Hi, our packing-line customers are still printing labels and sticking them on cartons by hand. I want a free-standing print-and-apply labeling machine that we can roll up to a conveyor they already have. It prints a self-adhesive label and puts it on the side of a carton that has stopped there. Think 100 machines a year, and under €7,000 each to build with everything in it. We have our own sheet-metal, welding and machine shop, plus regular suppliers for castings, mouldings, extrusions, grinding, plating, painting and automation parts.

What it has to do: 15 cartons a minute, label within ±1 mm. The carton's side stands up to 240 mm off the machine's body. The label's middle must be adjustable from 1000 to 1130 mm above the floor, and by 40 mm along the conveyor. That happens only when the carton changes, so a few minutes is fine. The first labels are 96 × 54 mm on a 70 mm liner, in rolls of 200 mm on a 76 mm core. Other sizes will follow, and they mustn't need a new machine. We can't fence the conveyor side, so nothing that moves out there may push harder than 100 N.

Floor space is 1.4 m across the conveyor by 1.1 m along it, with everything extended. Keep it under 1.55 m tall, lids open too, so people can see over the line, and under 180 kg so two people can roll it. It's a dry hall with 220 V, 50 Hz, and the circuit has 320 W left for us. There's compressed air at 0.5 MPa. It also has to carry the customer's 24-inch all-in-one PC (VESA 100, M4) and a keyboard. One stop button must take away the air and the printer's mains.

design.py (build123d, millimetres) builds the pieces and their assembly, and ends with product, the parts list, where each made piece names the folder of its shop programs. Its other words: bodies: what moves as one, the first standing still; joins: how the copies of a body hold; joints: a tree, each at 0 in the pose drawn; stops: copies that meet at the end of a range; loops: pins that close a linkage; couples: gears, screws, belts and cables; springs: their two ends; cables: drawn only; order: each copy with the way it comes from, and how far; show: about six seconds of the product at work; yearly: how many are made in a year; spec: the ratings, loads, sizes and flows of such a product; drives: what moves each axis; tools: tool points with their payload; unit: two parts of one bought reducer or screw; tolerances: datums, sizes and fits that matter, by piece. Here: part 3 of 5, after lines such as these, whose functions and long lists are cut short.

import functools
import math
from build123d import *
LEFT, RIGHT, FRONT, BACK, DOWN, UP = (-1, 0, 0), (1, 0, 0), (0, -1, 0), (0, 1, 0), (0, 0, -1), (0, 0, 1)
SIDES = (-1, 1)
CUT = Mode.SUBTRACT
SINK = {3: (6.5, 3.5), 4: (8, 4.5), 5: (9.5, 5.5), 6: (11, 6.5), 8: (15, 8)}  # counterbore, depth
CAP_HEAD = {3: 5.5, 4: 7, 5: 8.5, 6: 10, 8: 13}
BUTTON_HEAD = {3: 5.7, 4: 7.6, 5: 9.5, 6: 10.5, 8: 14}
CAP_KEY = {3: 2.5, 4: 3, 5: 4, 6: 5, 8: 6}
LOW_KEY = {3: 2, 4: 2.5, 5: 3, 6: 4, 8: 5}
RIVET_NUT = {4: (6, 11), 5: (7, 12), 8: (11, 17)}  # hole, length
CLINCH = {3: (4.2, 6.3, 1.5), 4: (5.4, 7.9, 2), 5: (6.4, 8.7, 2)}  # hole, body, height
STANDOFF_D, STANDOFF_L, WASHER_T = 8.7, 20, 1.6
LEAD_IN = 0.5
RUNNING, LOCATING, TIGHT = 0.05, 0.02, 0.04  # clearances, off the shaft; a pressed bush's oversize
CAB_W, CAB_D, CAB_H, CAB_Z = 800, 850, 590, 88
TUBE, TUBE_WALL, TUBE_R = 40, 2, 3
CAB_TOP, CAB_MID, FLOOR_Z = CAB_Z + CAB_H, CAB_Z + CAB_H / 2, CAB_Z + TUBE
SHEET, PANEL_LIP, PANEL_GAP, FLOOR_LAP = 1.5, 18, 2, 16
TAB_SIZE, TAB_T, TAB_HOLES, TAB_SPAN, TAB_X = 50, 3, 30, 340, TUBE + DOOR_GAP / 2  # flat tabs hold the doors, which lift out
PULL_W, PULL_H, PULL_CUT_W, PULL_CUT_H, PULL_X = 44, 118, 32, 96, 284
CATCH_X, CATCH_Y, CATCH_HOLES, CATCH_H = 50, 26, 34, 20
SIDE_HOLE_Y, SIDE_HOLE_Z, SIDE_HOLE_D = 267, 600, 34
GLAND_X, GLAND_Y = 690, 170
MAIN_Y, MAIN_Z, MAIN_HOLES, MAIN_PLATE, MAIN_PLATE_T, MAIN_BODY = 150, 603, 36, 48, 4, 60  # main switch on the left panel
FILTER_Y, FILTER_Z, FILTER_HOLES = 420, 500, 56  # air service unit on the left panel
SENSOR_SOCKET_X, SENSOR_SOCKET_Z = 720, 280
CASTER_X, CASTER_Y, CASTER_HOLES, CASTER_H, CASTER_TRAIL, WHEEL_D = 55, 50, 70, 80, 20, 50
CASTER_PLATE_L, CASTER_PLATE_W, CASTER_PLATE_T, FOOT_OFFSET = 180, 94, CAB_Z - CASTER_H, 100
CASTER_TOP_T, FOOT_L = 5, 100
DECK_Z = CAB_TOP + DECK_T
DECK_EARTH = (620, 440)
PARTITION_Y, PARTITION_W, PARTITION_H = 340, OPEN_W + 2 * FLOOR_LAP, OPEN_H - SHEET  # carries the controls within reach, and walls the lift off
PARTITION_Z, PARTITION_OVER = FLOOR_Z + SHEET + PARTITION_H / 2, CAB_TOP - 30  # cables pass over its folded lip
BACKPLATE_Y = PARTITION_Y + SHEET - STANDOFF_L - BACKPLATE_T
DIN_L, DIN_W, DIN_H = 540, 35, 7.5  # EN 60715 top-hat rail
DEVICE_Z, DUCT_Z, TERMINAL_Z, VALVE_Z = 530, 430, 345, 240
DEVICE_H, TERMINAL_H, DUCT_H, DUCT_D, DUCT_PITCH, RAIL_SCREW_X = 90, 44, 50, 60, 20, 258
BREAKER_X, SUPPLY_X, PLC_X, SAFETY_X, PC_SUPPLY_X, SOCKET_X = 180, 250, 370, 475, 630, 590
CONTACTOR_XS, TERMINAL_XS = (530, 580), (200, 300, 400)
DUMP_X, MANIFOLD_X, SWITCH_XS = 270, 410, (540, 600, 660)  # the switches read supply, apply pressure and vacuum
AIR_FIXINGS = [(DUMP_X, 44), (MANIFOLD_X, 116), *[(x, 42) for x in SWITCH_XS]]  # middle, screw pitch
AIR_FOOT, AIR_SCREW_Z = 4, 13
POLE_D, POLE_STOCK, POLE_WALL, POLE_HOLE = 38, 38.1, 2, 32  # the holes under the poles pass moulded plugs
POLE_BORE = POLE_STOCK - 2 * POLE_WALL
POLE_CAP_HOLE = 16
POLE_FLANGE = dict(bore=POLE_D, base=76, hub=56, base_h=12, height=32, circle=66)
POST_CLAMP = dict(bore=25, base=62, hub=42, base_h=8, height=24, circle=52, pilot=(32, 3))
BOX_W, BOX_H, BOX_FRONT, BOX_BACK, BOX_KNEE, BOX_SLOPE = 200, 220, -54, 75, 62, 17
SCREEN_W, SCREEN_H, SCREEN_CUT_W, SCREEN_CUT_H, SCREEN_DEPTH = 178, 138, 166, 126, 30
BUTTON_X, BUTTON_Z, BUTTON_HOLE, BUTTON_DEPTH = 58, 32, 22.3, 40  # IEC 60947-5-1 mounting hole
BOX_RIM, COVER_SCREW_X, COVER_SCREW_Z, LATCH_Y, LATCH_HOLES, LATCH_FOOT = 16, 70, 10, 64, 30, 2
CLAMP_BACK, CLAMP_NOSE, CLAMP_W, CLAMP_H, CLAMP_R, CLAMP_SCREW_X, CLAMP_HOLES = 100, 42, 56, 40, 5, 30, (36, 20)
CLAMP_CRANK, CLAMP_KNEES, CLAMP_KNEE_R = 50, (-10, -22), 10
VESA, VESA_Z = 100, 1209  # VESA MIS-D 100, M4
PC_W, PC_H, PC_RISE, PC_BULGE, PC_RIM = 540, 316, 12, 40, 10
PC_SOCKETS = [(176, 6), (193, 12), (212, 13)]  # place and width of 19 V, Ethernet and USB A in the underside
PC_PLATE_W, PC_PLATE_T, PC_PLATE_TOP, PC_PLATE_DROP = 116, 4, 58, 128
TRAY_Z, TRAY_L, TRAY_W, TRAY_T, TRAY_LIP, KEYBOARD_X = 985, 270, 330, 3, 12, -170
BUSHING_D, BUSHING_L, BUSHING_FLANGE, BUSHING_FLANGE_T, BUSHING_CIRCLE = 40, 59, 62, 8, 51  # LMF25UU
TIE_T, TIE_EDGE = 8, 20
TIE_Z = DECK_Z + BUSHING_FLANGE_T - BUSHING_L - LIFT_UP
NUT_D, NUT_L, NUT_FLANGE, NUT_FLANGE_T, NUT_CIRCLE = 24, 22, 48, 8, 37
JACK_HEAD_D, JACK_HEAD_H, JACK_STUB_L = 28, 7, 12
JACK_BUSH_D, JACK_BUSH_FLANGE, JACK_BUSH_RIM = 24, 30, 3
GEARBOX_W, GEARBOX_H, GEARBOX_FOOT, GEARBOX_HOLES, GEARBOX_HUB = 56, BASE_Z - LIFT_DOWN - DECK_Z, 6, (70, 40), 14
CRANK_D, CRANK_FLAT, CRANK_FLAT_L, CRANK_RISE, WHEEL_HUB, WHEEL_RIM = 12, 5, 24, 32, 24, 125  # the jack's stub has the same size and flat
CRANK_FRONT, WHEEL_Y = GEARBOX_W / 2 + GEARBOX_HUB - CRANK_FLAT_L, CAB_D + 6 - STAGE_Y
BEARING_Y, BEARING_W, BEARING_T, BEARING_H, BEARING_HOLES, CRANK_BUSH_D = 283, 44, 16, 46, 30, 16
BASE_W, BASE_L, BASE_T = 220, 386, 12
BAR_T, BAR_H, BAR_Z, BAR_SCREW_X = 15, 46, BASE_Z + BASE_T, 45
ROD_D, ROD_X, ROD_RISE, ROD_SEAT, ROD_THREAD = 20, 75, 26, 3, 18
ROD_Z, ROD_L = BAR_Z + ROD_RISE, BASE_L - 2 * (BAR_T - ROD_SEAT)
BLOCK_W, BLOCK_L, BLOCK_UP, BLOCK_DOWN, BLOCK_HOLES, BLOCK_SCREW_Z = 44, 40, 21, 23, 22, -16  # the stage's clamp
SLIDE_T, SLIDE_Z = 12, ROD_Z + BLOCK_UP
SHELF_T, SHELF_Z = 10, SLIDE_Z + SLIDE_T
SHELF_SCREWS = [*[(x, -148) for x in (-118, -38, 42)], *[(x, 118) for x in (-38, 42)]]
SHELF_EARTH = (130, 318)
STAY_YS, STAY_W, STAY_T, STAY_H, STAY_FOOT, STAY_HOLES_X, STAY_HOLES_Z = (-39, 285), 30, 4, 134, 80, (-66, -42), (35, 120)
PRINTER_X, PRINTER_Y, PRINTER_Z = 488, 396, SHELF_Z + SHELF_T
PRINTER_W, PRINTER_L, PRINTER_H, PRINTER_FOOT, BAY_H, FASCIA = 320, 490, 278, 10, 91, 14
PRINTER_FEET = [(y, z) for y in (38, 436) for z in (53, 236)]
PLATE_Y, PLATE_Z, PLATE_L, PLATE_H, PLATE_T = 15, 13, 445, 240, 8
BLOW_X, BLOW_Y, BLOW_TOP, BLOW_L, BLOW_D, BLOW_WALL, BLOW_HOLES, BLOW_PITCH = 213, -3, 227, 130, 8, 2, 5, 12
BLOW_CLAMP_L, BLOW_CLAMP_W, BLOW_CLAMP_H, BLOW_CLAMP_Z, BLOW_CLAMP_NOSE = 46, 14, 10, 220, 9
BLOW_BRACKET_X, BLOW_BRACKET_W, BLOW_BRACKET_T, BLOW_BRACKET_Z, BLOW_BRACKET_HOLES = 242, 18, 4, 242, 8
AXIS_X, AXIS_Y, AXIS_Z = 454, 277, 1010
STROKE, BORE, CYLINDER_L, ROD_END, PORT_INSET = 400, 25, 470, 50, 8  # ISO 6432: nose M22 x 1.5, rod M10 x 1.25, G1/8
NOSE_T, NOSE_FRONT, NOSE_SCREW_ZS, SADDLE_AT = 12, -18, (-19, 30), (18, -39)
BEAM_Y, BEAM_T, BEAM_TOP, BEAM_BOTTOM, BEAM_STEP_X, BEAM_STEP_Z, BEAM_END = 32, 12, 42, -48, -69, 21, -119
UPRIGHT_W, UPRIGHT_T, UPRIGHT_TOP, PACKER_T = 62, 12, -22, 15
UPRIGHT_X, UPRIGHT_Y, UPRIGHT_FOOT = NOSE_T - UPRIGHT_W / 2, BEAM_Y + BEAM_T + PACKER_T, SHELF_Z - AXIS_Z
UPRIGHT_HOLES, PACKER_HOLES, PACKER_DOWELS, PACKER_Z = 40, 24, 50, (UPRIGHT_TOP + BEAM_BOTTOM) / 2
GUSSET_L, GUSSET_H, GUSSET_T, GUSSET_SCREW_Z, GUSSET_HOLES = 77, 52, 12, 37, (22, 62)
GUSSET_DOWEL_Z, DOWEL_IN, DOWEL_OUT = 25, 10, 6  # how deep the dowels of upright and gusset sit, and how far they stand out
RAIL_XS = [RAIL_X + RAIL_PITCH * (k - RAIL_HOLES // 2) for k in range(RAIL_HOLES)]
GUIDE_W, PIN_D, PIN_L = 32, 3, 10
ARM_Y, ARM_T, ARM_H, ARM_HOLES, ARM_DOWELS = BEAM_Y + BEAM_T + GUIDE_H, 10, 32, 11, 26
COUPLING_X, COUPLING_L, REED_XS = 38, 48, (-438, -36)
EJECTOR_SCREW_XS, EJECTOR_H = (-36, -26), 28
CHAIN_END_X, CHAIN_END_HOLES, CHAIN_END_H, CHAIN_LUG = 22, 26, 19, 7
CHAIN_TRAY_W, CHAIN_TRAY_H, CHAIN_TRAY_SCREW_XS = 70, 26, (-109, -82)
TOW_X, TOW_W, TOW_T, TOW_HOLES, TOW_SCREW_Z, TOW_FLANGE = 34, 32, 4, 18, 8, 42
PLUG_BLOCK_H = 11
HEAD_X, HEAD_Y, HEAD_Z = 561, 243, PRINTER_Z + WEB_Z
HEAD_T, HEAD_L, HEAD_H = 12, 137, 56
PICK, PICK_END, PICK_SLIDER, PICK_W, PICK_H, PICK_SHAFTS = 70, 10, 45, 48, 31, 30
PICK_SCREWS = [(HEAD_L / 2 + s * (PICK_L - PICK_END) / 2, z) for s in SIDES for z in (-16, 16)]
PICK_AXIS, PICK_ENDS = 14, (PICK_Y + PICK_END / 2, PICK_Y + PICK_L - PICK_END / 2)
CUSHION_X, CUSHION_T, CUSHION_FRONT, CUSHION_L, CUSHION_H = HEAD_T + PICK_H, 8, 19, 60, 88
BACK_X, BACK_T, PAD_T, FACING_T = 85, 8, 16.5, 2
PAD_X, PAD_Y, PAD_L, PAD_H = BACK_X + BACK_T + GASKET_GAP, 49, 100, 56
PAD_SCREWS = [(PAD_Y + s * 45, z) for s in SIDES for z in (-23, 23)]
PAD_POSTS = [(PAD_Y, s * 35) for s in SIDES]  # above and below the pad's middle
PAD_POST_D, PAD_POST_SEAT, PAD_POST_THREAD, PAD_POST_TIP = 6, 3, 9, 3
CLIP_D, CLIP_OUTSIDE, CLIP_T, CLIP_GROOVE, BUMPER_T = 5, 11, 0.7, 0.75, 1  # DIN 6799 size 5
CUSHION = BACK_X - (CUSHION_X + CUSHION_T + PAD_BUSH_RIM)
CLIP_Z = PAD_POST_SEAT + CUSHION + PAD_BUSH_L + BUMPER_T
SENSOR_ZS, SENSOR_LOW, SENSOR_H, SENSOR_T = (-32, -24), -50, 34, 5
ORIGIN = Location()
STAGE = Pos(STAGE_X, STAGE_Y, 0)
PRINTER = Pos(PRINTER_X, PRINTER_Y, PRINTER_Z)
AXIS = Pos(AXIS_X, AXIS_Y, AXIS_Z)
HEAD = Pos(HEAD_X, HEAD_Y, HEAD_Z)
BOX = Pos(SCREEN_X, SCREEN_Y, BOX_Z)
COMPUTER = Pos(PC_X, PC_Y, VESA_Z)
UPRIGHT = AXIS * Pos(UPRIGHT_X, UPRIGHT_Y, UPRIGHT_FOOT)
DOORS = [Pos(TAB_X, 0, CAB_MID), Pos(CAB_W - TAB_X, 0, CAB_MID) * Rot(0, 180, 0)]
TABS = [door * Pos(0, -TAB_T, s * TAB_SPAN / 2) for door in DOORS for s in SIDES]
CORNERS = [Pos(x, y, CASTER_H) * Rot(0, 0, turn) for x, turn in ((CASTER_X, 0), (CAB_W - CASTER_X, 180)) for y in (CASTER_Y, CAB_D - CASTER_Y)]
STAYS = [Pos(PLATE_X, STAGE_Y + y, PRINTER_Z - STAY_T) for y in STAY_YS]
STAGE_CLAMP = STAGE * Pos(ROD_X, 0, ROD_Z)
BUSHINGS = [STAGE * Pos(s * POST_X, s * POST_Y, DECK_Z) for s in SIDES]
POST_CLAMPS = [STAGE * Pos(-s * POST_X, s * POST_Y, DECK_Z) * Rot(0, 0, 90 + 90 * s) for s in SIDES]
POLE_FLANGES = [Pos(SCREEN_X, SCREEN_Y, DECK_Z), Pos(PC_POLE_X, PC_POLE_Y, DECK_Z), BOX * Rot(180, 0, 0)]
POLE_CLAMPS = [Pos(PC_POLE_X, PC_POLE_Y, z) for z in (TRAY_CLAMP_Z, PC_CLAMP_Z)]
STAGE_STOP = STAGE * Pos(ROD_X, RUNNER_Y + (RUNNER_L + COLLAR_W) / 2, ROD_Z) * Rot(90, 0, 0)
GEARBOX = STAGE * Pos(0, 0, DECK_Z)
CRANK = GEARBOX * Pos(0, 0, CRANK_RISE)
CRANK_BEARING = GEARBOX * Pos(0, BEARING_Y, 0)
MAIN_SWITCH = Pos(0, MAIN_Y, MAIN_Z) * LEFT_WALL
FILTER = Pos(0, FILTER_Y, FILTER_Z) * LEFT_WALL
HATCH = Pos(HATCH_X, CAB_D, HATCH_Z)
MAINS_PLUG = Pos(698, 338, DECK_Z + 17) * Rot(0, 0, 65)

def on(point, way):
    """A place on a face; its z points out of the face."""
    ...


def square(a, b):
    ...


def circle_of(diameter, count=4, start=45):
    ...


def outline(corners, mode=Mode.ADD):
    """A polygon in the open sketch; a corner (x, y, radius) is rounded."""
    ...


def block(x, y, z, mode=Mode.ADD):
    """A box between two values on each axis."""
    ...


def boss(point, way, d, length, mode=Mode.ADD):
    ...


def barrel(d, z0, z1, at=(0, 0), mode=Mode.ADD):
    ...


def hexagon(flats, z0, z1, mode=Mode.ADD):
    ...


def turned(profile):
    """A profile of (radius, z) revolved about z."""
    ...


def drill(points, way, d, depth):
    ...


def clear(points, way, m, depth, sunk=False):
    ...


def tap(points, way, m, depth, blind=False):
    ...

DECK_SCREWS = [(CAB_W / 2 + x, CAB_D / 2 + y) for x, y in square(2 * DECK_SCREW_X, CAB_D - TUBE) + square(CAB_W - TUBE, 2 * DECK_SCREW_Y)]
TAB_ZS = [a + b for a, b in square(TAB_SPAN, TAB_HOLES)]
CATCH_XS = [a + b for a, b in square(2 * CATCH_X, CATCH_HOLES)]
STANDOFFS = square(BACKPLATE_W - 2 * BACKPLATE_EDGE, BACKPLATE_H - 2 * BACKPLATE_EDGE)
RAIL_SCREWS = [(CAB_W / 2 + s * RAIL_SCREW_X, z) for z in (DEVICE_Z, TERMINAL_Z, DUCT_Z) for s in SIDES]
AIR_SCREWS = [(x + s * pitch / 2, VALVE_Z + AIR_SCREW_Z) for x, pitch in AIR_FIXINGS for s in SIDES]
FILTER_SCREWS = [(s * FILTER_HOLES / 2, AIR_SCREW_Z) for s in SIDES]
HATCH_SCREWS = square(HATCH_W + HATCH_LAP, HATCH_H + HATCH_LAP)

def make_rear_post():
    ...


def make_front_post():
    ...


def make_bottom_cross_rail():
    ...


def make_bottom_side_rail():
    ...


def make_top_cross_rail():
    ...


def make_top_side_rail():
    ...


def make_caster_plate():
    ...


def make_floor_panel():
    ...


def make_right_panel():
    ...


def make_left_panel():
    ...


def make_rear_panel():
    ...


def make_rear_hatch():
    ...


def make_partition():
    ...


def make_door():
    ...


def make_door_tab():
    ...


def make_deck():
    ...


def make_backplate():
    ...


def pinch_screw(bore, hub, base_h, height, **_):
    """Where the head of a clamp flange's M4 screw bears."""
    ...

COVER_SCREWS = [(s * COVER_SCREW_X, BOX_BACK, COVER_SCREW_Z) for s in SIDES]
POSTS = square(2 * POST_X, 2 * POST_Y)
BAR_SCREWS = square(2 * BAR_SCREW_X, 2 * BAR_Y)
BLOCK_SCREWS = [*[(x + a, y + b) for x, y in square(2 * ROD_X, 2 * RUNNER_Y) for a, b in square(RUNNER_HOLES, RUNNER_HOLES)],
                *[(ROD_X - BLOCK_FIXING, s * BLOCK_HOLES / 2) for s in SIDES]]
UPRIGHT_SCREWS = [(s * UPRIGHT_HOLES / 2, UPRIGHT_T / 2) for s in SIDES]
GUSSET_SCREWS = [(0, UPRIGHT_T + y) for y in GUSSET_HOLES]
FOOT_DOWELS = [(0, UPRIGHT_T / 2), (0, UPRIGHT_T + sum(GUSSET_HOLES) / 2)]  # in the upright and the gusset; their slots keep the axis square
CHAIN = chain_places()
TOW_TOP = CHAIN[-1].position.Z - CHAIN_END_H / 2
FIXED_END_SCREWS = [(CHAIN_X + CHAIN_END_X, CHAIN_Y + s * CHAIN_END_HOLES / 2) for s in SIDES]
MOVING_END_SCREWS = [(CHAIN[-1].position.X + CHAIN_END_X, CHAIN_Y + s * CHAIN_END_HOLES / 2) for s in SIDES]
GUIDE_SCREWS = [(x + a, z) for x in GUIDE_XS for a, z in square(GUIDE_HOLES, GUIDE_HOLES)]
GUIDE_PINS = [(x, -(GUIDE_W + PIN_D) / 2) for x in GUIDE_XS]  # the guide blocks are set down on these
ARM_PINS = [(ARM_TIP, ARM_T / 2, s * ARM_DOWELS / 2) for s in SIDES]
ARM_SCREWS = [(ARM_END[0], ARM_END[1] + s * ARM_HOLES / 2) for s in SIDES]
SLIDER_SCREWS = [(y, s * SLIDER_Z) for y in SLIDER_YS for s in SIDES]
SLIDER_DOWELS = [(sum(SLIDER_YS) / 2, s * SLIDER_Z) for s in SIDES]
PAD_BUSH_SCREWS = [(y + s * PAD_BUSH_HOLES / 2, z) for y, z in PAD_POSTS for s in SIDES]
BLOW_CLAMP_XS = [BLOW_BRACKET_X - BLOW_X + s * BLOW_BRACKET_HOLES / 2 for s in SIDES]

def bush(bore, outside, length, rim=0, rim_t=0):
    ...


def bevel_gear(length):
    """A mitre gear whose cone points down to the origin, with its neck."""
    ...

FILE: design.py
def make_gearbox_output():
    length = CRANK_RISE - JACK_BUSH_RIM - JACK_HEAD_H - 2 * LEAD_IN
    with BuildPart() as gear:
        bevel_gear(length)
        with BuildSketch():
            Circle(CRANK_D / 2)
            with Locations((CRANK_FLAT + LOCATING, 0)):
                Rectangle(CRANK_D, CRANK_D, align=(Align.MIN, Align.CENTER), mode=CUT)
        extrude(amount=length, mode=CUT)
    return gear.part


def make_gearbox_input():
    face, end = GEARBOX_W / 2 + 0.1, GEARBOX_W / 2 + GEARBOX_HUB
    with BuildPart() as gear:
        bevel_gear(face)
        barrel(24, face, end)
        drill([(0, 0, end)], UP, CRANK_D, CRANK_FLAT_L)
        tap([(12, 0, end - GEARBOX_HUB / 2)], RIGHT, 6, 12)
    return gear.part


def make_handwheel():
    rim = WHEEL_RIM / 2
    with BuildPart() as wheel:  # its handle revolves
        turned([(CRANK_D / 2, 0), (14, 0), (14, -20), (rim, -24, 4), (rim, -38, 4), (rim - 16, -38, 3), (rim - 16, -28), (CRANK_D / 2, -WHEEL_HUB)])
        drill([(x, y, -10) for x, y in circle_of(62)], UP, 22, 30)
        tap([(14, 0, -WHEEL_HUB / 2)], RIGHT, 6, 14)
        barrel(8, -44, -38, (8 - rim, 0))
        barrel(20, -100, -44, (8 - rim, 0))
    return wheel.part


def make_caster_fork():
    axle = (-CASTER_TRAIL, WHEEL_D / 2 - CASTER_H)
    with BuildPart() as fork:
        with BuildSketch():
            RectangleRounded(90, 90, 8)
        extrude(amount=-CASTER_TOP_T)
        barrel(56, -18, -CASTER_TOP_T)
        for s in SIDES:
            with BuildSketch(Plane.XZ.offset(16 * s)):
                outline([(22, -16), (-22, -16), (axle[0] - 14, axle[1] - 12, 8), (axle[0] + 12, axle[1] - 12, 8)])
            extrude(amount=3 * s)
        boss((axle[0], -22, axle[1]), BACK, 10, 44)
        clear(square(CASTER_HOLES, CASTER_HOLES), UP, 6, CASTER_TOP_T)
    return fork.part


def make_caster_wheel():
    with BuildPart() as wheel:
        turned([(5, -15), (WHEEL_D / 2, -15, 5), (WHEEL_D / 2, 15, 5), (5, 15)])
    return wheel.part


def make_levelling_foot():
    with BuildPart() as foot:
        turned([(0, 0), (25, 0), (25, 6), (12, 16), (6, 16), (6, FOOT_L), (0, FOOT_L)])
        hexagon(17, 16, 24)
    return foot.part


def barbs(plane, half, length):
    """Two ramps that spring out behind a sheet; in the plane, y runs into the panel."""
    with BuildSketch(plane) as ramps:
        for s in SIDES:
            outline([(s * (half - 1), SHEET), (s * (half + 0.5), SHEET), (s * (half - 1), SHEET + 7)])
    extrude(ramps.sketch, length / 2, both=True)


def make_door_pull():
    with BuildPart() as pull:
        with BuildSketch(Plane.XZ):
            RectangleRounded(PULL_W, PULL_H, 2)
        extrude(amount=2)
        with BuildSketch(Plane.XZ):
            RectangleRounded(PULL_CUT_W - 0.3, PULL_CUT_H - 0.3, 2)
        extrude(amount=-15)
        barbs(Plane.XY, PULL_CUT_W / 2, 20)
        with BuildSketch(Plane.XZ.offset(2)):
            RectangleRounded(PULL_CUT_W - 3, PULL_CUT_H - 3, 2)
        extrude(amount=-15.5, mode=CUT)
    return pull.part


def make_door_catch():
    with BuildPart() as catch:
        block((-23, 23), (-6, 7), (-CATCH_H, 0))
        block((-12, 12), (SHEET - CATCH_Y, 0), (-CATCH_H, -7))  # the magnet reaches under the door's lip to its face
        clear([(s * CATCH_HOLES / 2, 0) for s in SIDES], UP, 4, CATCH_H)
    return catch.part


def make_grommet():
    r = SIDE_HOLE_D / 2
    with BuildPart() as grommet:
        turned([(r - 2, 1), (r + 0.7, 1), (r + 0.7, 0), (r, 0), (r, -SHEET), (r + 0.7, -SHEET), (r - 0.5, -4), (r - 2, -4)])
    return grommet.part


def make_cable_bush(hole):
    r = hole / 2
    with BuildPart() as sleeve:
        turned([(r - 2, 2), (r + 2, 2), (r + 2, 0), (r, 0), (r, -2), (r + 0.3, -2), (r, -5), (r - 0.5, -8), (r - 2, -8)])
    return sleeve.part


def make_pole_cap():
    with BuildPart() as cap:
        add(make_cable_bush(POLE_BORE))
        turned([(POLE_CAP_HOLE / 2, 0), (POLE_BORE / 2, 0), (POLE_BORE / 2, 2), (POLE_CAP_HOLE / 2, 2)])
        block((-0.1, 0.1), (-POLE_D, 0), (-POLE_D, POLE_D), CUT)  # slit, to go round leads that have their plugs on
    return cap.part


def make_rivet_nut(m):
    r, length = RIVET_NUT[m][0] / 2, RIVET_NUT[m][1]
    with BuildPart() as nut:  # it bulges behind the wall as it is set
        turned([(m / 2, 0), (r + LEAD_IN, 0), (r, -LEAD_IN), (r, -length), (m / 2, -length)])
    return nut.part


def make_gland():
    with BuildPart() as gland:
        turned([(0, -8), (8, -8), (8, 0), (7.6, 0), (7.6, 5.5), (10.6, 5.5), (10.6, 19), (7.6, 25), (0, 25)])
        hexagon(19, 0, 3.5)
        drill([(0, 0, 25)], UP, 8, 33)
    return gland.part


def make_sensor_socket():
    with BuildPart() as socket:  # M12 A-coded, for the conveyor's carton sensor
        barrel(16, -14, 0)
        hexagon(19, 0, 4)
        barrel(15, 4, 14)
        drill([(0, 0, 14)], UP, 11, 8)
    return socket.part


def make_earth_stud():
    with BuildPart() as stud:
        barrel(9, 0, 2)
        barrel(5, 2, 12)
    return stud.part


def make_mains_plug():
    with BuildPart() as plug:  # GB 1002 three-pin, angled
        with BuildSketch(Plane.YZ):
            outline([(0, -17, 3), (26, -17, 8), (46, -7, 5), (46, 7, 5), (26, 17, 8), (0, 17, 3)])
        extrude(amount=10, both=True)
        for y, z in ((14, -7), (14, 7), (32, 0)):
            block((-28, -10), (y - 3.2, y + 3.2), (z - 0.75, z + 0.75))
    return plug.part


# ---------------------------------------------------------------- bought: controls and air

def make_din_rail():
    with BuildPart() as rail:
        with BuildSketch(Plane.YZ):
            outline([(0, 0), (0, 13.5), (1 - DIN_H, 13.5), (1 - DIN_H, DIN_W / 2), (-DIN_H, DIN_W / 2), (-DIN_H, 12.5), (-1, 12.5), (-1, 0)])
            mirror(about=Plane.XZ)
        extrude(amount=DIN_L / 2, both=True)
        clear([(s * RAIL_SCREW_X, 0, 0) for s in SIDES], BACK, 4, 1)
    return rail.part


def make_wire_duct():
    with BuildPart() as duct:
        block((-DIN_L / 2, DIN_L / 2), (-DUCT_D, 0), (-DUCT_H / 2, DUCT_H / 2))
        block((-DIN_L, DIN_L), (-DUCT_D, -1), (1.5 - DUCT_H / 2, DUCT_H / 2 - 1.5), CUT)
        with BuildSketch():
            with Locations((0, -DUCT_D)):
                with GridLocations(DUCT_PITCH, 0, DIN_L // DUCT_PITCH, 1):
                    Rectangle(9, 2 * DUCT_D - 20)
        extrude(amount=DUCT_H, both=True, mode=CUT)
        clear([(s * RAIL_SCREW_X, 0, 0) for s in SIDES], BACK, 4, 1)
    return duct.part


def din_module(width, height, depth, ways):
    """A device that clips on the rail: a raised front between two rows of screw terminals."""
    x, shoulder = (-width / 2, width / 2), -DIN_H - 0.8 * depth
    with BuildPart() as module:
        block(x, (shoulder, -DIN_H), (-height / 2, height / 2))
        block(x, (-DIN_H - depth, shoulder), (-height / 4, height / 4))
        block((2 - width / 2, width / 2 - 2), (shoulder + 6, -DIN_H - 2), (4 - height / 2, height / 2 - 4), CUT)
        with BuildSketch(Plane.YZ):
            for s in SIDES:
                edge = DIN_W / 2
                outline([(y - DIN_H, s * z) for y, z in ((0, edge), (1, edge), (1, edge - 0.5), (4, edge + 0.5), (4, edge + 2), (0, edge + 2))])
        extrude(amount=width / 2, both=True)
        drill([(width * ((k + 0.5) / ways - 0.5), shoulder, s * 0.38 * height) for k in range(ways) for s in SIDES], FRONT, 4, 4)
    return module.part


def air_foot(pitch):
    block((-pitch / 2 - 6, pitch / 2 + 6), (-AIR_FOOT, 0), (-12, AIR_SCREW_Z + 6))
    clear([(s * pitch / 2, 0, AIR_SCREW_Z) for s in SIDES], BACK, 4, AIR_FOOT)


def make_filter_regulator():
    with BuildPart() as unit:
        air_foot(FILTER_HOLES)
        block((-20, 20), (-44, -AIR_FOOT), (-18, 18))
        barrel(30, 18, 58, (0, -24))  # knob
        barrel(34, -68, -18, (0, -24))  # bowl
        barrel(30, -66, -20, (0, -24), CUT)
        barrel(8, -80, -68, (0, -24))  # drain
        boss((0, -44, 0), FRONT, 40, 20)  # gauge
        boss((-34, -24, 0), RIGHT, 14, 68)
        block((-31, -23), (-50, -30), (-12, 4))  # shut-off
        drill([(-31, -43, -4)], LEFT, 6, 8)  # for a padlock
    return unit.part


def make_main_switch():
    half = MAIN_PLATE / 2 - 1
    with BuildPart() as switch:  # a shroud covers its terminals, and grips the cords
        block((-half, half), (SHEET, MAIN_BODY), (-half, half))
        block((4 - half, half - 4), (14, MAIN_BODY - 2), (4 - half, half - 4), CUT)
        boss((0, SHEET, 0), FRONT, 6, SHEET + MAIN_PLATE_T)
        tap([(x, SHEET, z) for x, z in square(MAIN_HOLES, MAIN_HOLES)], FRONT, 4, 9)
        for s in SIDES:
            barrel(14, -half - 10, -half, (11 * s, 40))
            drill([(11 * s, 40, -half - 10)], DOWN, 8, 14)
    return switch.part


def make_switch_handle():
    with BuildPart() as handle:  # the knob turns on its plate
        with BuildSketch(Plane.XZ):
            RectangleRounded(MAIN_PLATE, MAIN_PLATE, 3)
        extrude(amount=MAIN_PLATE_T)
        boss((0, -MAIN_PLATE_T, 0), FRONT, 38, 8)
        block((-5, 5), (-MAIN_PLATE_T - 28, -MAIN_PLATE_T), (-18, 18))
        drill([(-5, -MAIN_PLATE_T - 18, 10)], LEFT, 7, 10)  # for a padlock
        drill([(0, 0, 0)], BACK, 6.2, MAIN_PLATE_T + 1)
        clear([(x, 0, z) for x, z in square(MAIN_HOLES, MAIN_HOLES)], BACK, 4, MAIN_PLATE_T)
    return handle.part


def lead_socket(point, way):
    """A keyed M8 socket for a plug-in lead."""
    drill([point], way, 7, 5)
    with Locations(on(point, way) * Pos(3.5, 0, -2.5)):
        Box(2, 1.5, 5)


def make_dump_valve():
    with BuildPart() as valve:
        air_foot(dict(AIR_FIXINGS)[DUMP_X])
        block((-14, 14), (-38, -AIR_FOOT), (-30, 22))
        block((-11, 11), (-34, -6), (22, 50))  # coil
        lead_socket((0, -20, 50), UP)
        boss((0, -38, -14), FRONT, 10, 8)  # the needle that sets the slow fill
        barrel(12, -52, -30, (0, -24))  # silencer
        boss((-27, -24, 0), RIGHT, 14, 54)
    return valve.part

def make_manifold():
    with BuildPart() as manifold:
        air_foot(dict(AIR_FIXINGS)[MANIFOLD_X])
        block((-50, 50), (-32, -AIR_FOOT), (-28, 28))
        boss((-64, -24, 0), RIGHT, 14, 128)
        for s in SIDES:
            barrel(12, -50, -28, (15 * s, -18))  # exhaust silencer
    return manifold.part


def island_regulator(locked):
    with BuildPart() as regulator:
        block((-9, 9), (-59, -32), (-56, -28))
        barrel(16, -74, -56, (0, -46))  # knob
        if locked:
            block((-0.75, 0.75), (-49, -43), (-74, -66), CUT)  # keyhole
            boss((0, -59, -42), FRONT, 9, 10)  # to the pressure switch
    return regulator.part


def make_solenoid_valve(outlets):
    with BuildPart() as valve:
        block((-9, 9), (-59, -32), (-28, 28))
        block((-10, 10), (-58, -34), (28, 56))  # coil
        lead_socket((0, -46, 56), UP)
        for s in outlets:
            boss((0, -59, 9 * s), FRONT, 12, 14)
    return valve.part


def make_pressure_switch():
    with BuildPart() as switch:
        air_foot(dict(AIR_FIXINGS)[SWITCH_XS[0]])
        block((-15, 15), (-38, -AIR_FOOT), (-15, 15))
        block((-11, 11), (-38, -37), (-2, 11), CUT)
        barrel(11, -27, -15, (0, -24))
        lead_socket((0, -20, 15), UP)
    return switch.part


# ---------------------------------------------------------------- bought: screen station and computer

def make_touchscreen():
    with BuildPart() as screen:
        with BuildSketch():
            RectangleRounded(SCREEN_W, SCREEN_H, 3)
        extrude(amount=5)
        with BuildSketch():
            RectangleRounded(SCREEN_CUT_W - 0.4, SCREEN_CUT_H - 0.4, 2)
        extrude(amount=-SCREEN_DEPTH)
        barbs(Plane.XZ.rotated((180, 0, 0)), SCREEN_CUT_W / 2, 30)
        block((2 - SCREEN_CUT_W / 2, SCREEN_CUT_W / 2 - 2), (2 - SCREEN_CUT_H / 2, SCREEN_CUT_H / 2 - 2), (2 - SCREEN_DEPTH, 0), CUT)
        block((-22, 22), (-10, 10), (-SCREEN_DEPTH, 14 - SCREEN_DEPTH))
        for x, size in ((-12, 10), (8, 18)):  # plug terminal for 24 V, D-sub 9
            block((x - size / 2, x + size / 2), (-4.5, 4.5), (-SCREEN_DEPTH, 8 - SCREEN_DEPTH), CUT)
        add(make_touch_glass(), mode=CUT)
    return screen.part


def make_touch_glass():
    with BuildPart() as glass:
        block((-70, 70), (-42, 48), (3.5, 5))
    return glass.part


def button_body(collar_h):
    with BuildPart() as body:
        barrel(29, 0, collar_h)
        barrel(22, -14, 0)
        block((-7, 7), (-7.5, 7.5), (-BUTTON_DEPTH, -14))
    return body.part


def make_stop_mushroom():
    with BuildPart() as cap:
        turned([(0, 0), (13, 0), (19, 3), (19, 13, 3), (0, 16)])
    return cap.part


def make_start_cap():
    with BuildPart() as cap:
        turned([(0, 0), (11.5, 0), (11.5, 2.5, 1), (0, 2.5)])
    return cap.part


def make_box_latch():
    hook = BOX_BACK + SHEET - LATCH_Y
    with BuildPart() as latch:
        with BuildSketch(Plane.YZ):
            outline([(-9, 0), (hook, 0), (hook, -8), (hook + 2, -8), (hook + 2, 19, 2), (-8, 19, 1)])
        extrude(amount=10, both=True)
        block((-LATCH_HOLES / 2 - 5, LATCH_HOLES / 2 + 5), (-6, 6), (0, LATCH_FOOT))
        with BuildSketch(Plane.YZ):
            outline([(-7, 19), (8, 19), (8, 28, 3), (2, 34, 4), (-7, 31, 3)])
        extrude(amount=-9)
        clear([(s * LATCH_HOLES / 2, 0) for s in SIDES], DOWN, 3, LATCH_FOOT)
    return latch.part


def computer_back(wall):
    """The domed back, from the VESA pad out to the rim: depth, width, height, corner, rise."""
    rows = [(0, 150, 135, 20, 0), (9, 300, 215, 18, 6), (23, 430, 274, 12, 11), (PC_BULGE, PC_W, PC_H, 5, PC_RISE)]
    sections = []
    for depth, width, height, corner, rise in rows:
        with BuildSketch(Plane.YZ.offset(-depth - wall)) as section:
            with Locations((0, rise)):
                RectangleRounded(width - 2 * wall, height - 2 * wall, corner)
        sections.append(section.sketch)
    return sections


def make_computer_case():
    front = -PC_BULGE - PC_RIM
    with BuildPart() as case:
        loft(computer_back(0))
        with BuildSketch(Plane.YZ.offset(front)):
            with Locations((0, PC_RISE)):
                RectangleRounded(PC_W, PC_H, 5)
        extrude(amount=PC_RIM)
        loft(computer_back(3), mode=CUT)
        block((front, -PC_BULGE - 2.5), (8 - PC_W / 2, PC_W / 2 - 8), (PC_RISE + 16 - PC_H / 2, PC_RISE - 8 + PC_H / 2), CUT)
        for y, z in square(VESA, VESA):
            boss((-1, y, z), LEFT, 10, 11)
        tap([(0, y, z) for y, z in square(VESA, VESA)], RIGHT, 4, 9)
        block((-35, -25), (-194, 194), (128, 146))
        block((-29, 0), (-190, 190), (132, 142), CUT)  # vent
        with BuildSketch(Plane.YZ):
            with Locations((-116, 137)):
                with GridLocations(6, 0, 24, 1):
                    Rectangle(3, 8)
        extrude(amount=-36, mode=CUT)
        for y, width in PC_SOCKETS:
            block((front + 2, -PC_BULGE - 2), (y - width / 2, y + width / 2), (PC_RISE - PC_H / 2, PC_RISE - PC_H / 2 + 11), CUT)
    return case.part


def make_computer_display():
    front = -PC_BULGE - PC_RIM
    with BuildPart() as display:  # with the main board behind it
        block((front, front + 4), (8 - PC_W / 2, PC_W / 2 - 8), (PC_RISE + 16 - PC_H / 2, PC_RISE - 8 + PC_H / 2))
        block((front + 4, front + 8), (-85, 85), (-75, 95))
        block((front + 8, front + 24), (-35, 35), (0, 70))
    return display.part


def make_keyboard():
    with BuildPart() as keyboard:
        with BuildSketch():
            RectangleRounded(125, 296, 5)
        extrude(amount=10)
        with BuildSketch(Plane.XY.offset(10)):
            with GridLocations(19, 19, 6, 15):
                Rectangle(15.5, 15.5)
        extrude(amount=5)
    return keyboard.part


# ---------------------------------------------------------------- standard fasteners

def nut(bore, flats, height):
    with BuildPart() as part:
        hexagon(flats, 0, height)
        drill([(0, 0, height)], UP, bore, height)
    return part.part


def washer(bore, outside, thickness):
    with BuildPart() as part:
        barrel(outside, 0, thickness)
        drill([(0, 0, thickness)], UP, bore, thickness)
    return part.part


@functools.cache
def standard(name):
    kind, size = name.split()
    if kind in ("ISO4032", "ISO4035"):
        return nut(*{"M5": (5, 8, 4.7), "M10x1.25": (10, 16, 5), "M12": (12, 18, 6)}[size])
    if kind == "CLINCH":
        hole, body, height = CLINCH[int(size[1:])]
        return bush(int(size[1:]), hole, 0.9, body, height)
    if kind == "ISO7089":
        return washer(6.4, 12, WASHER_T)
    with BuildPart() as part:
        if kind == "DIN6799":
            barrel(CLIP_OUTSIDE, 0, CLIP_T)
            drill([(0, 0, CLIP_T)], UP, CLIP_D, CLIP_T)
            block((0, CLIP_OUTSIDE), (-2.1, 2.1), (0, CLIP_T), CUT)
            return part.part
        if kind == "ISO2338":
            d, length = map(int, size.split("x"))
            barrel(d, 0, length)
            chamfer(part.edges().filter_by(GeomType.CIRCLE), 0.1 * d)
            return part.part
        m, length = map(int, size[1:].split("x"))
        if kind == "STANDOFF":
            barrel(STANDOFF_D, 0, length)
            tap([(0, 0)], DOWN, m, length)
            return part.part
        shank = [(0, -length), (0.4 * m, -length), (m / 2, 0.1 * m - length)]
        if kind == "ISO4762":
            r = CAP_HEAD[m] / 2
            turned([*shank, (m / 2, 0), (r, 0), (r, 0.9 * m), (0.9 * r, m), (0, m)])
            hexagon(CAP_KEY[m], 0.45 * m, m, CUT)
        elif kind == "ISO7380":
            r = BUTTON_HEAD[m] / 2
            turned([*shank, (m / 2, 0), (r, 0), (r, 0.1 * m), (0.75 * m, 0.35 * m), (0.4 * m, 0.55 * m), (0, 0.55 * m)])
            hexagon(LOW_KEY[m], 0.2 * m, m, CUT)
        elif kind == "ISO10642":
            turned([*shank, (m / 2, -0.62 * m), (1.12 * m, 0), (0, 0)])
            hexagon(LOW_KEY[m], -0.44 * m, 0, CUT)
        else:
            turned([*shank, (m / 2, 0), (0, 0)])
            hexagon(m / 2, -0.45 * m, 0, CUT)
    return part.part


def at(datums, points, way):
    """Places for fasteners: each point on each datum, with the head toward way."""
    return [datum * on(p, way) for datum in (datums if isinstance(datums, list) else [datums]) for p in points]


def sunk(m):
    return SINK[m][1]


def flange_screws(datums, sizes):
    return at(datums, [(x, y, sizes["base_h"]) for x, y in circle_of(sizes["circle"])], UP)


EARTH_STUDS = [on((120, 120, FLOOR_Z + SHEET), UP), on((100, SHEET, 300), BACK), on((CAB_W - 100, SHEET, 300), BACK), BOX * on((50, 58, SHEET), UP)]
BLOW = PRINTER * Pos(BLOW_X, BLOW_Y, 0)

# Cap screws are class 12.9. Set screws and all screws of the applicator go in with thread-locker, air threads with sealant.
FASTENERS = {
    "Caster screw": ("ISO4762 M6x12", at(CORNERS, [(x, y, -CASTER_TOP_T) for x, y in square(CASTER_HOLES, CASTER_HOLES)], DOWN)),
    "Foot nut": ("ISO4035 M12", at(CORNERS, [(FOOT_OFFSET, 0)], DOWN)),
    "Standoff": ("STANDOFF M6x20", at(ORIGIN, [(CAB_W / 2 + x, PARTITION_Y + SHEET, CAB_MID + z) for x, z in STANDOFFS], FRONT)),
    "Hatch nut": ("CLINCH M4", at(HATCH, [(x, -SHEET, z) for x, z in HATCH_SCREWS], FRONT)),
    "Hatch screw": ("ISO7380 M4x8", at(HATCH, [(x, SHEET, z) for x, z in HATCH_SCREWS], BACK)),
    "Filter nut": ("CLINCH M4", at(FILTER, [(x, SHEET, z) for x, z in FILTER_SCREWS], BACK)),
    "Filter screw": ("ISO4762 M4x10", at(FILTER, [(x, -AIR_FOOT, z) for x, z in FILTER_SCREWS], FRONT)),
    "Main switch screw": ("ISO7380 M4x12", at(MAIN_SWITCH, [(x, -MAIN_PLATE_T, z) for x, z in square(MAIN_HOLES, MAIN_HOLES)], FRONT)),
    "Backplate screw": ("ISO4762 M6x12", at(ORIGIN, [(CAB_W / 2 + x, BACKPLATE_Y, CAB_MID + z) for x, z in STANDOFFS], FRONT)),
    "DIN rail screw": ("ISO7380 M4x6", at(ORIGIN, [(x, BACKPLATE_Y - 1, z) for x, z in RAIL_SCREWS], FRONT)),
    "Air unit screw": ("ISO4762 M4x8", at(ORIGIN, [(x, BACKPLATE_Y - AIR_FOOT, z) for x, z in AIR_SCREWS], FRONT)),
    "Earth nut": ("ISO4032 M5", at(EARTH_STUDS, [(0, 0, 2)], UP)),
    "Catch screw": ("ISO4762 M4x30", at(ORIGIN, [(CAB_W / 2 + x, CATCH_Y, CAB_TOP - TUBE - CATCH_H) for x in CATCH_XS], DOWN)),
    "Door nut": ("CLINCH M5", at(DOORS, [(TAB_HOLES / 2, SHEET, z) for z in TAB_ZS], BACK)),
    "Door screw": ("ISO7380 M5x8", at(DOORS, [(TAB_HOLES / 2, -TAB_T, z) for z in TAB_ZS], FRONT)),
    "Tab screw": ("ISO7380 M5x16", at(DOORS, [(-TAB_HOLES / 2, -TAB_T, z) for z in TAB_ZS], FRONT)),
    "Deck screw": ("ISO4762 M8x20", at(ORIGIN, [(x, y, DECK_Z - sunk(8)) for x, y in DECK_SCREWS], UP)),
    "Deck earth screw": ("ISO4762 M5x8", at(ORIGIN, [(*DECK_EARTH, CAB_TOP)], DOWN)),
    "Pole flange screw": ("ISO4762 M5x20", flange_screws(POLE_FLANGES, POLE_FLANGE)),
    "Pole pinch screw": ("ISO4762 M4x16", at(POLE_FLANGES, [pinch_screw(**POLE_FLANGE)], RIGHT)),
    "Post flange screw": ("ISO4762 M5x16", flange_screws(POST_CLAMPS, POST_CLAMP)),
    "Post pinch screw": ("ISO4762 M4x16", at(POST_CLAMPS, [pinch_screw(**POST_CLAMP)], RIGHT)),
    "Bushing screw": ("ISO4762 M5x12", at(BUSHINGS, [(x, y, 3) for x, y in circle_of(BUSHING_CIRCLE)], UP)),
    "Gearbox screw": ("ISO4762 M5x16", at(GEARBOX, [(x, y, GEARBOX_FOOT) for x, y in square(*GEARBOX_HOLES)], UP)),
    "Crank bearing screw": ("ISO4762 M5x50", at(CRANK_BEARING, [(s * BEARING_HOLES / 2, 0, BEARING_H - sunk(5)) for s in SIDES], UP)),
    "Crank screw": ("ISO4026 M6x8", at(CRANK, [(0, (GEARBOX_W + GEARBOX_HUB) / 2, CRANK_FLAT + 8)], UP)),
    "Handwheel screw": ("ISO4026 M6x8", at(CRANK, [(0, WHEEL_Y + WHEEL_HUB / 2, CRANK_FLAT + 8)], UP)),
    "Post screw": ("ISO7380 M8x25", at(STAGE, [(x, y, BAR_Z) for x, y in POSTS], UP)),
    "Tie screw": ("ISO4762 M8x20", at(STAGE, [(x, y, TIE_Z - TIE_T) for x, y in POSTS], DOWN)),
    "Nut flange screw": ("ISO4762 M5x16", at(STAGE, [(x, y, TIE_Z) for x, y in circle_of(NUT_CIRCLE)], UP)),
    "End bar screw": ("ISO4762 M6x50", at(STAGE, [(x, y, BAR_Z + BAR_H - sunk(6)) for x, y in BAR_SCREWS], UP)),
    "Rod screw": ("ISO4762 M8x20", [STAGE * on((x, s * (BASE_L / 2 - sunk(8)), ROD_Z), (0, s, 0)) for s in SIDES for x in (-ROD_X, ROD_X)]),
    "Stop collar screw": ("ISO4026 M6x8", at(STAGE_STOP, [((ROD_D - RUNNING) / 2 + 8, 0, 0)], RIGHT)),
    "Stage pinch screw": ("ISO4762 M5x30", at(STAGE_CLAMP, [(BLOCK_W / 2 - sunk(5), 0, BLOCK_SCREW_Z)], RIGHT)),
    "Slide plate screw": ("ISO4762 M6x16", at(STAGE, [(x, y, SHELF_Z - sunk(6)) for x, y in BLOCK_SCREWS], UP)),
    "Shelf screw": ("ISO4762 M5x12", at(STAGE, [(x, y, PRINTER_Z - sunk(5)) for x, y in SHELF_SCREWS], UP)),
    "Earth screw": ("ISO4762 M5x8", at(STAGE, [(*SHELF_EARTH, SHELF_Z)], DOWN)),
    "Stay foot screw": ("ISO10642 M4x10", at(STAYS, [(x, 0, STAY_T) for x in STAY_HOLES_X], UP)),
    "Stay screw": ("ISO7380 M6x12", at(STAYS, [(-STAY_T, 0, z) for z in STAY_HOLES_Z], LEFT)),
    "Printer screw": ("ISO4762 M5x20", at(PRINTER, [(PRINTER_W + PRINTER_FOOT + PLATE_T, y, z) for y, z in PRINTER_FEET], RIGHT)),
    "Upright washer": ("ISO7089 M6", at(UPRIGHT, [(x, y, -SLIDE_T) for x, y in UPRIGHT_SCREWS + GUSSET_SCREWS], DOWN)),
    "Upright screw": ("ISO4762 M6x25", at(UPRIGHT, [(x, y, -SLIDE_T - WASHER_T) for x, y in UPRIGHT_SCREWS + GUSSET_SCREWS], DOWN)),
    "Gusset screw": ("ISO4762 M6x16", at(UPRIGHT, [(0, sunk(6), GUSSET_SCREW_Z)], FRONT)),
    "Gusset dowel": ("ISO2338 5x16", at(UPRIGHT, [(0, UPRIGHT_T + DOWEL_IN, GUSSET_DOWEL_Z)], FRONT)),
    "Foot dowel": ("ISO2338 6x16", at(UPRIGHT, [(x, y, DOWEL_IN) for x, y in FOOT_DOWELS], DOWN)),
    "Beam dowel": ("ISO2338 5x35", at(UPRIGHT, [(s * PACKER_DOWELS / 2, DOWEL_IN, PACKER_Z - UPRIGHT_FOOT) for s in SIDES], FRONT)),
    "Guide pin": ("ISO2338 3x10", at(AXIS, [(x, BEAM_Y + BEAM_T - PIN_L / 2, z) for x, z in GUIDE_PINS], BACK)),
    "Arm dowel": ("ISO2338 3x10", at(AXIS, [(x - PIN_L / 2, ARM_Y + y, z) for x, y, z in ARM_PINS], RIGHT)),
    "Pick dowel": ("ISO2338 3x10", at(HEAD, [(HEAD_T - PIN_L / 2 - 1, PICK_ENDS[0], 0)], RIGHT) + at(HEAD, [(HEAD_T + PIN_L / 2, PICK_ENDS[1], 0)], LEFT)),
    "Slider dowel": ("ISO2338 4x10", at(HEAD, [(CUSHION_X + PIN_L / 2 + 1, *SLIDER_DOWELS[0])], LEFT)
                     + at(HEAD, [(CUSHION_X - PIN_L / 2, *SLIDER_DOWELS[1])], RIGHT)),
    "Beam screw": ("ISO4762 M8x30", at(UPRIGHT, [(s * PACKER_HOLES / 2, UPRIGHT_T - sunk(8), PACKER_Z - UPRIGHT_FOOT) for s in SIDES], BACK)),
    "Nose screw": ("ISO4762 M5x20", at(AXIS, [(NOSE_T / 2, BEAM_Y + BEAM_T - sunk(5), z) for z in NOSE_SCREW_ZS], BACK)),
    "Saddle screw": ("ISO4762 M4x14", at(AXIS, [(NOSE_T - sunk(4), *SADDLE_AT)], RIGHT)),
    "Guide screw": ("ISO4762 M3x12", at(AXIS, [(x, BEAM_Y + sunk(3), z) for x, z in GUIDE_SCREWS], FRONT)),
    "Rail screw": ("ISO4762 M3x12", at(AXIS, [(x, ARM_Y - 5.5, 0) for x in RAIL_XS], FRONT)),
    "Rod nut": ("ISO4035 M10x1.25", at(AXIS, [(COUPLING_X - 5, 0, 0), (HEAD_X - AXIS_X - 5, 0, 0)], RIGHT)),
    "Ejector screw": ("ISO4762 M4x30", at(AXIS, [(x, BEAM_Y + BEAM_T / 2, BEAM_TOP + EJECTOR_H - sunk(4)) for x in EJECTOR_SCREW_XS], UP)),
    "Chain tray screw": ("ISO7380 M4x10", at(AXIS, [(x, BEAM_Y + BEAM_T / 2, BEAM_STEP_Z + SHEET) for x in CHAIN_TRAY_SCREW_XS], UP)),
    "Fixed end nut": ("CLINCH M3", at(AXIS, [(x, y, BEAM_STEP_Z) for x, y in FIXED_END_SCREWS], DOWN)),
    "Fixed end screw": ("ISO4762 M3x10", at(AXIS, [(x, y, BEAM_STEP_Z + SHEET + CHAIN_LUG) for x, y in FIXED_END_SCREWS], UP)),
    "Moving end screw": ("ISO4762 M3x30", at(AXIS, [(x, y, TOW_TOP + CHAIN_END_H + PLUG_BLOCK_H - sunk(3)) for x, y in MOVING_END_SCREWS], UP)),
    "Tow screw": ("ISO4762 M4x12", at(AXIS, [(TOW_X + s * TOW_HOLES / 2, ARM_Y - TOW_T, TOW_SCREW_Z) for s in SIDES], FRONT)),
    "Arm screw": ("ISO4762 M5x16", at(HEAD, [(HEAD_T - sunk(5), y, z) for y, z in ARM_SCREWS], RIGHT)),
    "Pick screw": ("ISO4762 M4x14", at(HEAD, [(sunk(4), y, z) for y, z in PICK_SCREWS], LEFT)),
    "Cushion screw": ("ISO4762 M4x10", at(HEAD, [(CUSHION_X + CUSHION_T - sunk(4), y, z) for y, z in SLIDER_SCREWS], RIGHT)),
    "Pad bush screw": ("ISO4762 M3x8", at(HEAD, [(BACK_X - CUSHION - 3.1, y, z) for y, z in PAD_BUSH_SCREWS], RIGHT)),
    "Pad post screw": ("ISO7380 M3x12", at(HEAD, [(BACK_X + BACK_T, y, z) for y, z in PAD_POSTS], RIGHT)),
    "Sensor screw": ("ISO7380 M3x10", at(HEAD, [(CUSHION_X + CUSHION_T / 2, CUSHION_FRONT - SENSOR_T, z) for z in SENSOR_ZS], FRONT)),
    "Post clip": ("DIN6799 5", [HEAD * Plane((BACK_X + PAD_POST_SEAT - CLIP_Z, y, z), (0, 0, -z), LEFT).location for y, z in PAD_POSTS]),
    "Pad screw": ("ISO4762 M3x12", at(HEAD, [(BACK_X + sunk(3), y, z) for y, z in PAD_SCREWS], LEFT)),
    "Blow bracket screw": ("ISO7380 M4x10", at(PRINTER, [(BLOW_BRACKET_X, BLOW_Y + BLOW_CLAMP_W / 2, BLOW_BRACKET_Z)], FRONT)),
    "Blow clamp screw": ("ISO4762 M3x14", at(BLOW, [(x, sunk(3) - BLOW_CLAMP_W / 2, BLOW_CLAMP_Z) for x in BLOW_CLAMP_XS], FRONT)),
    "Blow set screw": ("ISO4026 M4x5", at(BLOW, [(-BLOW_D / 2 - 5, 0, BLOW_CLAMP_Z)], LEFT)),
    "Blow end screw": ("ISO4026 M5x5", at(BLOW, [(0, 0, BLOW_TOP - BLOW_L)], DOWN)),
    "Cover screw": ("ISO7380 M3x5", at(BOX * Pos(0, SHEET, 0), COVER_SCREWS, BACK)),
    "Latch nut": ("CLINCH M3", at(BOX, [(s * LATCH_HOLES / 2, LATCH_Y, BOX_H - SHEET) for s in SIDES], DOWN)),
    "Latch screw": ("ISO7380 M3x6", at(BOX, [(s * LATCH_HOLES / 2, LATCH_Y, BOX_H + LATCH_FOOT) for s in SIDES], UP)),
    "Clamp pinch screw": ("ISO4762 M6x35", at(POLE_CLAMPS, [(CLAMP_SCREW_X, sunk(6) - CLAMP_W / 2, 0)], FRONT)),
    "Tray screw": ("ISO7380 M5x12", at(POLE_CLAMPS[0], [(-CLAMP_BACK - TRAY_T, CLAMP_CRANK + y, z) for y, z in square(*CLAMP_HOLES)], LEFT)),
    "Computer plate screw": ("ISO7380 M5x12", at(POLE_CLAMPS[1], [(-CLAMP_BACK - PC_PLATE_T, CLAMP_CRANK + y, z) for y, z in square(*CLAMP_HOLES)], LEFT)),
    "VESA screw": ("ISO4762 M4x12", at(COMPUTER, [(PC_PLATE_T, y, z) for y, z in square(VESA, VESA)], RIGHT)),
}


def fitted(name):
    size, places = FASTENERS[name]
    return [place * standard(size) for place in places]


def copies(piece, places):
    return [place * piece for place in places]


def panel(x, z):
    return Pos(x, BACKPLATE_Y, z)


def aimed(point, way, outlet):
    """A fitting's place: its thread points against way, its tube leaves toward outlet."""
    return Plane(point, outlet, way).location


CYLINDER = AXIS * Rot(0, 90, 0)
BUTTONS = [BOX * on((s * BUTTON_X, BOX_FRONT, BUTTON_Z), FRONT) for s in SIDES]
START_COLLAR, STOP_COLLAR, LARGE_FITTING, PAD_FITTING, SMALL_FITTING = 12, 11, 12, 11, 9
CYLINDER_THROTTLES = [AXIS * aimed((PORT_INSET - CYLINDER_L, -15, 0), FRONT, RIGHT), AXIS * aimed((-PORT_INSET, -15, 0), FRONT, LEFT)]
SMALL_THROTTLES = [HEAD * aimed((HEAD_T + PICK_AXIS, y, -PICK_W / 2), DOWN, outlet) for y, outlet in zip(PICK_ENDS, (FRONT, LEFT))]
PAD_THROTTLE = HEAD * aimed((PAD_X + PAD_T / 2, PAD_Y, PAD_H / 2), UP, FRONT)
BLOW_THROTTLE = BLOW * aimed((0, 0, BLOW_TOP), UP, BACK)
GROMMETS = [on((CAB_W, SIDE_HOLE_Y, SIDE_HOLE_Z), RIGHT), on((0, SIDE_HOLE_Y, FILTER_Z), LEFT)]
EJECTOR = AXIS * Pos(0, BEAM_Y + BEAM_T / 2, BEAM_TOP)
PLUG_TERMINAL = AXIS * CHAIN[-1] * Pos(CHAIN_END_X, 0, CHAIN_END_H / 2)
SENSOR_SOCKET = on((SENSOR_SOCKET_X, CAB_D, SENSOR_SOCKET_Z), BACK)

if __name__ == "__main__":
    near, far_x, far_y, low, high = TUBE / 2, CAB_W - TUBE / 2, CAB_D - TUBE / 2, CAB_Z + TUBE / 2, CAB_TOP - TUBE / 2
    assembly = Compound(children=[
        *copies(make_front_post(), [Pos(near, near, CAB_MID), Pos(far_x, near, CAB_MID) * Rot(0, 180, 0)]),  # Front post
        *copies(make_rear_post(), [Pos(x, far_y, CAB_MID) for x in (near, far_x)]),  # Rear post
        *copies(make_bottom_cross_rail(), [Pos(CAB_W / 2, y, low) for y in (near, far_y)]),  # Bottom cross rail
        *copies(make_bottom_side_rail(), [Pos(x, CAB_D / 2, low) for x in (near, far_x)]),  # Bottom side rail
        *copies(make_top_cross_rail(), [Pos(CAB_W / 2, near, high), Pos(CAB_W / 2, far_y, high) * Rot(0, 0, 180)]),  # Top cross rail
        *copies(make_top_side_rail(), [Pos(x, CAB_D / 2, high) for x in (near, far_x)]),  # Top side rail
        *copies(make_caster_plate(), CORNERS),  # Caster plate
        Pos(CAB_W / 2, CAB_D / 2, FLOOR_Z) * make_floor_panel(),  # Floor panel-1
        Pos(CAB_W, CAB_D / 2, CAB_MID) * Rot(0, 0, 90) * make_right_panel(),  # Right panel-1
        Pos(0, CAB_D / 2, CAB_MID) * Rot(0, 0, -90) * make_left_panel(),  # Left panel-1
        Pos(CAB_W / 2, CAB_D, CAB_MID) * Rot(0, 0, 180) * make_rear_panel(),  # Rear panel-1
        HATCH * make_rear_hatch(),  # Rear hatch-1

        Pos(CAB_W / 2, PARTITION_Y, PARTITION_Z) * make_partition(),  # Partition-1
        *copies(make_rivet_nut(8), [Pos(x, y, CAB_TOP) for x, y in DECK_SCREWS]),  # Rivet nut
        *copies(make_rivet_nut(5), at(DOORS, [(-TAB_HOLES / 2, 0, z) for z in TAB_ZS], FRONT)),  # Door rivet nut
        *copies(make_rivet_nut(4), at(ORIGIN, [(CAB_W / 2 + x, CATCH_Y, CAB_TOP - TUBE) for x in CATCH_XS], DOWN)),  # Catch rivet nut
        *copies(make_caster_fork(), CORNERS),  # Caster fork
        *copies(make_caster_wheel(), at(CORNERS, [(-CASTER_TRAIL, 0, WHEEL_D / 2 - CASTER_H)], FRONT)),  # Caster wheel
        *copies(make_levelling_foot(), at(CORNERS, [(FOOT_OFFSET, 0, -CASTER_H)], UP)),  # Levelling foot
        *copies(make_door(), DOORS),  # Door
        *copies(make_door_tab(), TABS),  # Door tab
        *copies(make_door_pull(), [door * Pos(PULL_X, 0, 0) for door in DOORS]),  # Door pull
        *copies(make_door_catch(), [Pos(CAB_W / 2 + s * CATCH_X, CATCH_Y, CAB_TOP - TUBE) for s in SIDES]),  # Door catch
        *copies(make_earth_stud(), EARTH_STUDS),  # Earth stud
        *copies(make_grommet(), GROMMETS),  # Grommet
        on((GLAND_X, GLAND_Y, FLOOR_Z), DOWN) * make_gland(),  # Gland-1
        SENSOR_SOCKET * make_sensor_socket(),  # Sensor socket-1
        *copies(nut(16, 22, 5), [Pos(GLAND_X, GLAND_Y, FLOOR_Z + SHEET), SENSOR_SOCKET * on((0, 0, -SHEET), DOWN)]),  # Gland nut
        Pos(0, 0, CAB_TOP) * make_deck(),  # Deck-1
        MAINS_PLUG * make_mains_plug(),  # Mains plug-1
        MAIN_SWITCH * make_main_switch(),  # Main switch-1
        MAIN_SWITCH * make_switch_handle(),  # Switch handle-1
        FILTER * make_filter_regulator(),  # Filter regulator-1

        panel(CAB_W / 2, CAB_MID) * make_backplate(),  # Backplate-1
        *copies(make_din_rail(), [panel(CAB_W / 2, z) for z in (DEVICE_Z, TERMINAL_Z)]),  # DIN rail
        panel(CAB_W / 2, DUCT_Z) * make_wire_duct(),  # Wire duct-1
        panel(BREAKER_X, DEVICE_Z) * din_module(54, DEVICE_H, 70, 3),  # Breaker-1
        panel(SUPPLY_X, DEVICE_Z) * din_module(55, DEVICE_H, 100, 5),  # Power supply-1
        panel(PLC_X, DEVICE_Z) * din_module(130, DEVICE_H, 75, 16),  # PLC-1
        panel(SAFETY_X, DEVICE_Z) * din_module(54, DEVICE_H, 110, 6),  # Safety relay-1
        *copies(din_module(45, DEVICE_H, 80, 5), [panel(x, DEVICE_Z) for x in CONTACTOR_XS]),  # Contactor
        panel(PC_SUPPLY_X, DEVICE_Z) * din_module(40, DEVICE_H, 100, 4),  # Computer supply-1
        *copies(din_module(92, TERMINAL_H, 62, 10), [panel(x, TERMINAL_Z) for x in TERMINAL_XS]),  # Terminal strip
        panel(SOCKET_X, TERMINAL_Z) * din_module(90, TERMINAL_H, 62, 6),  # Socket strip-1
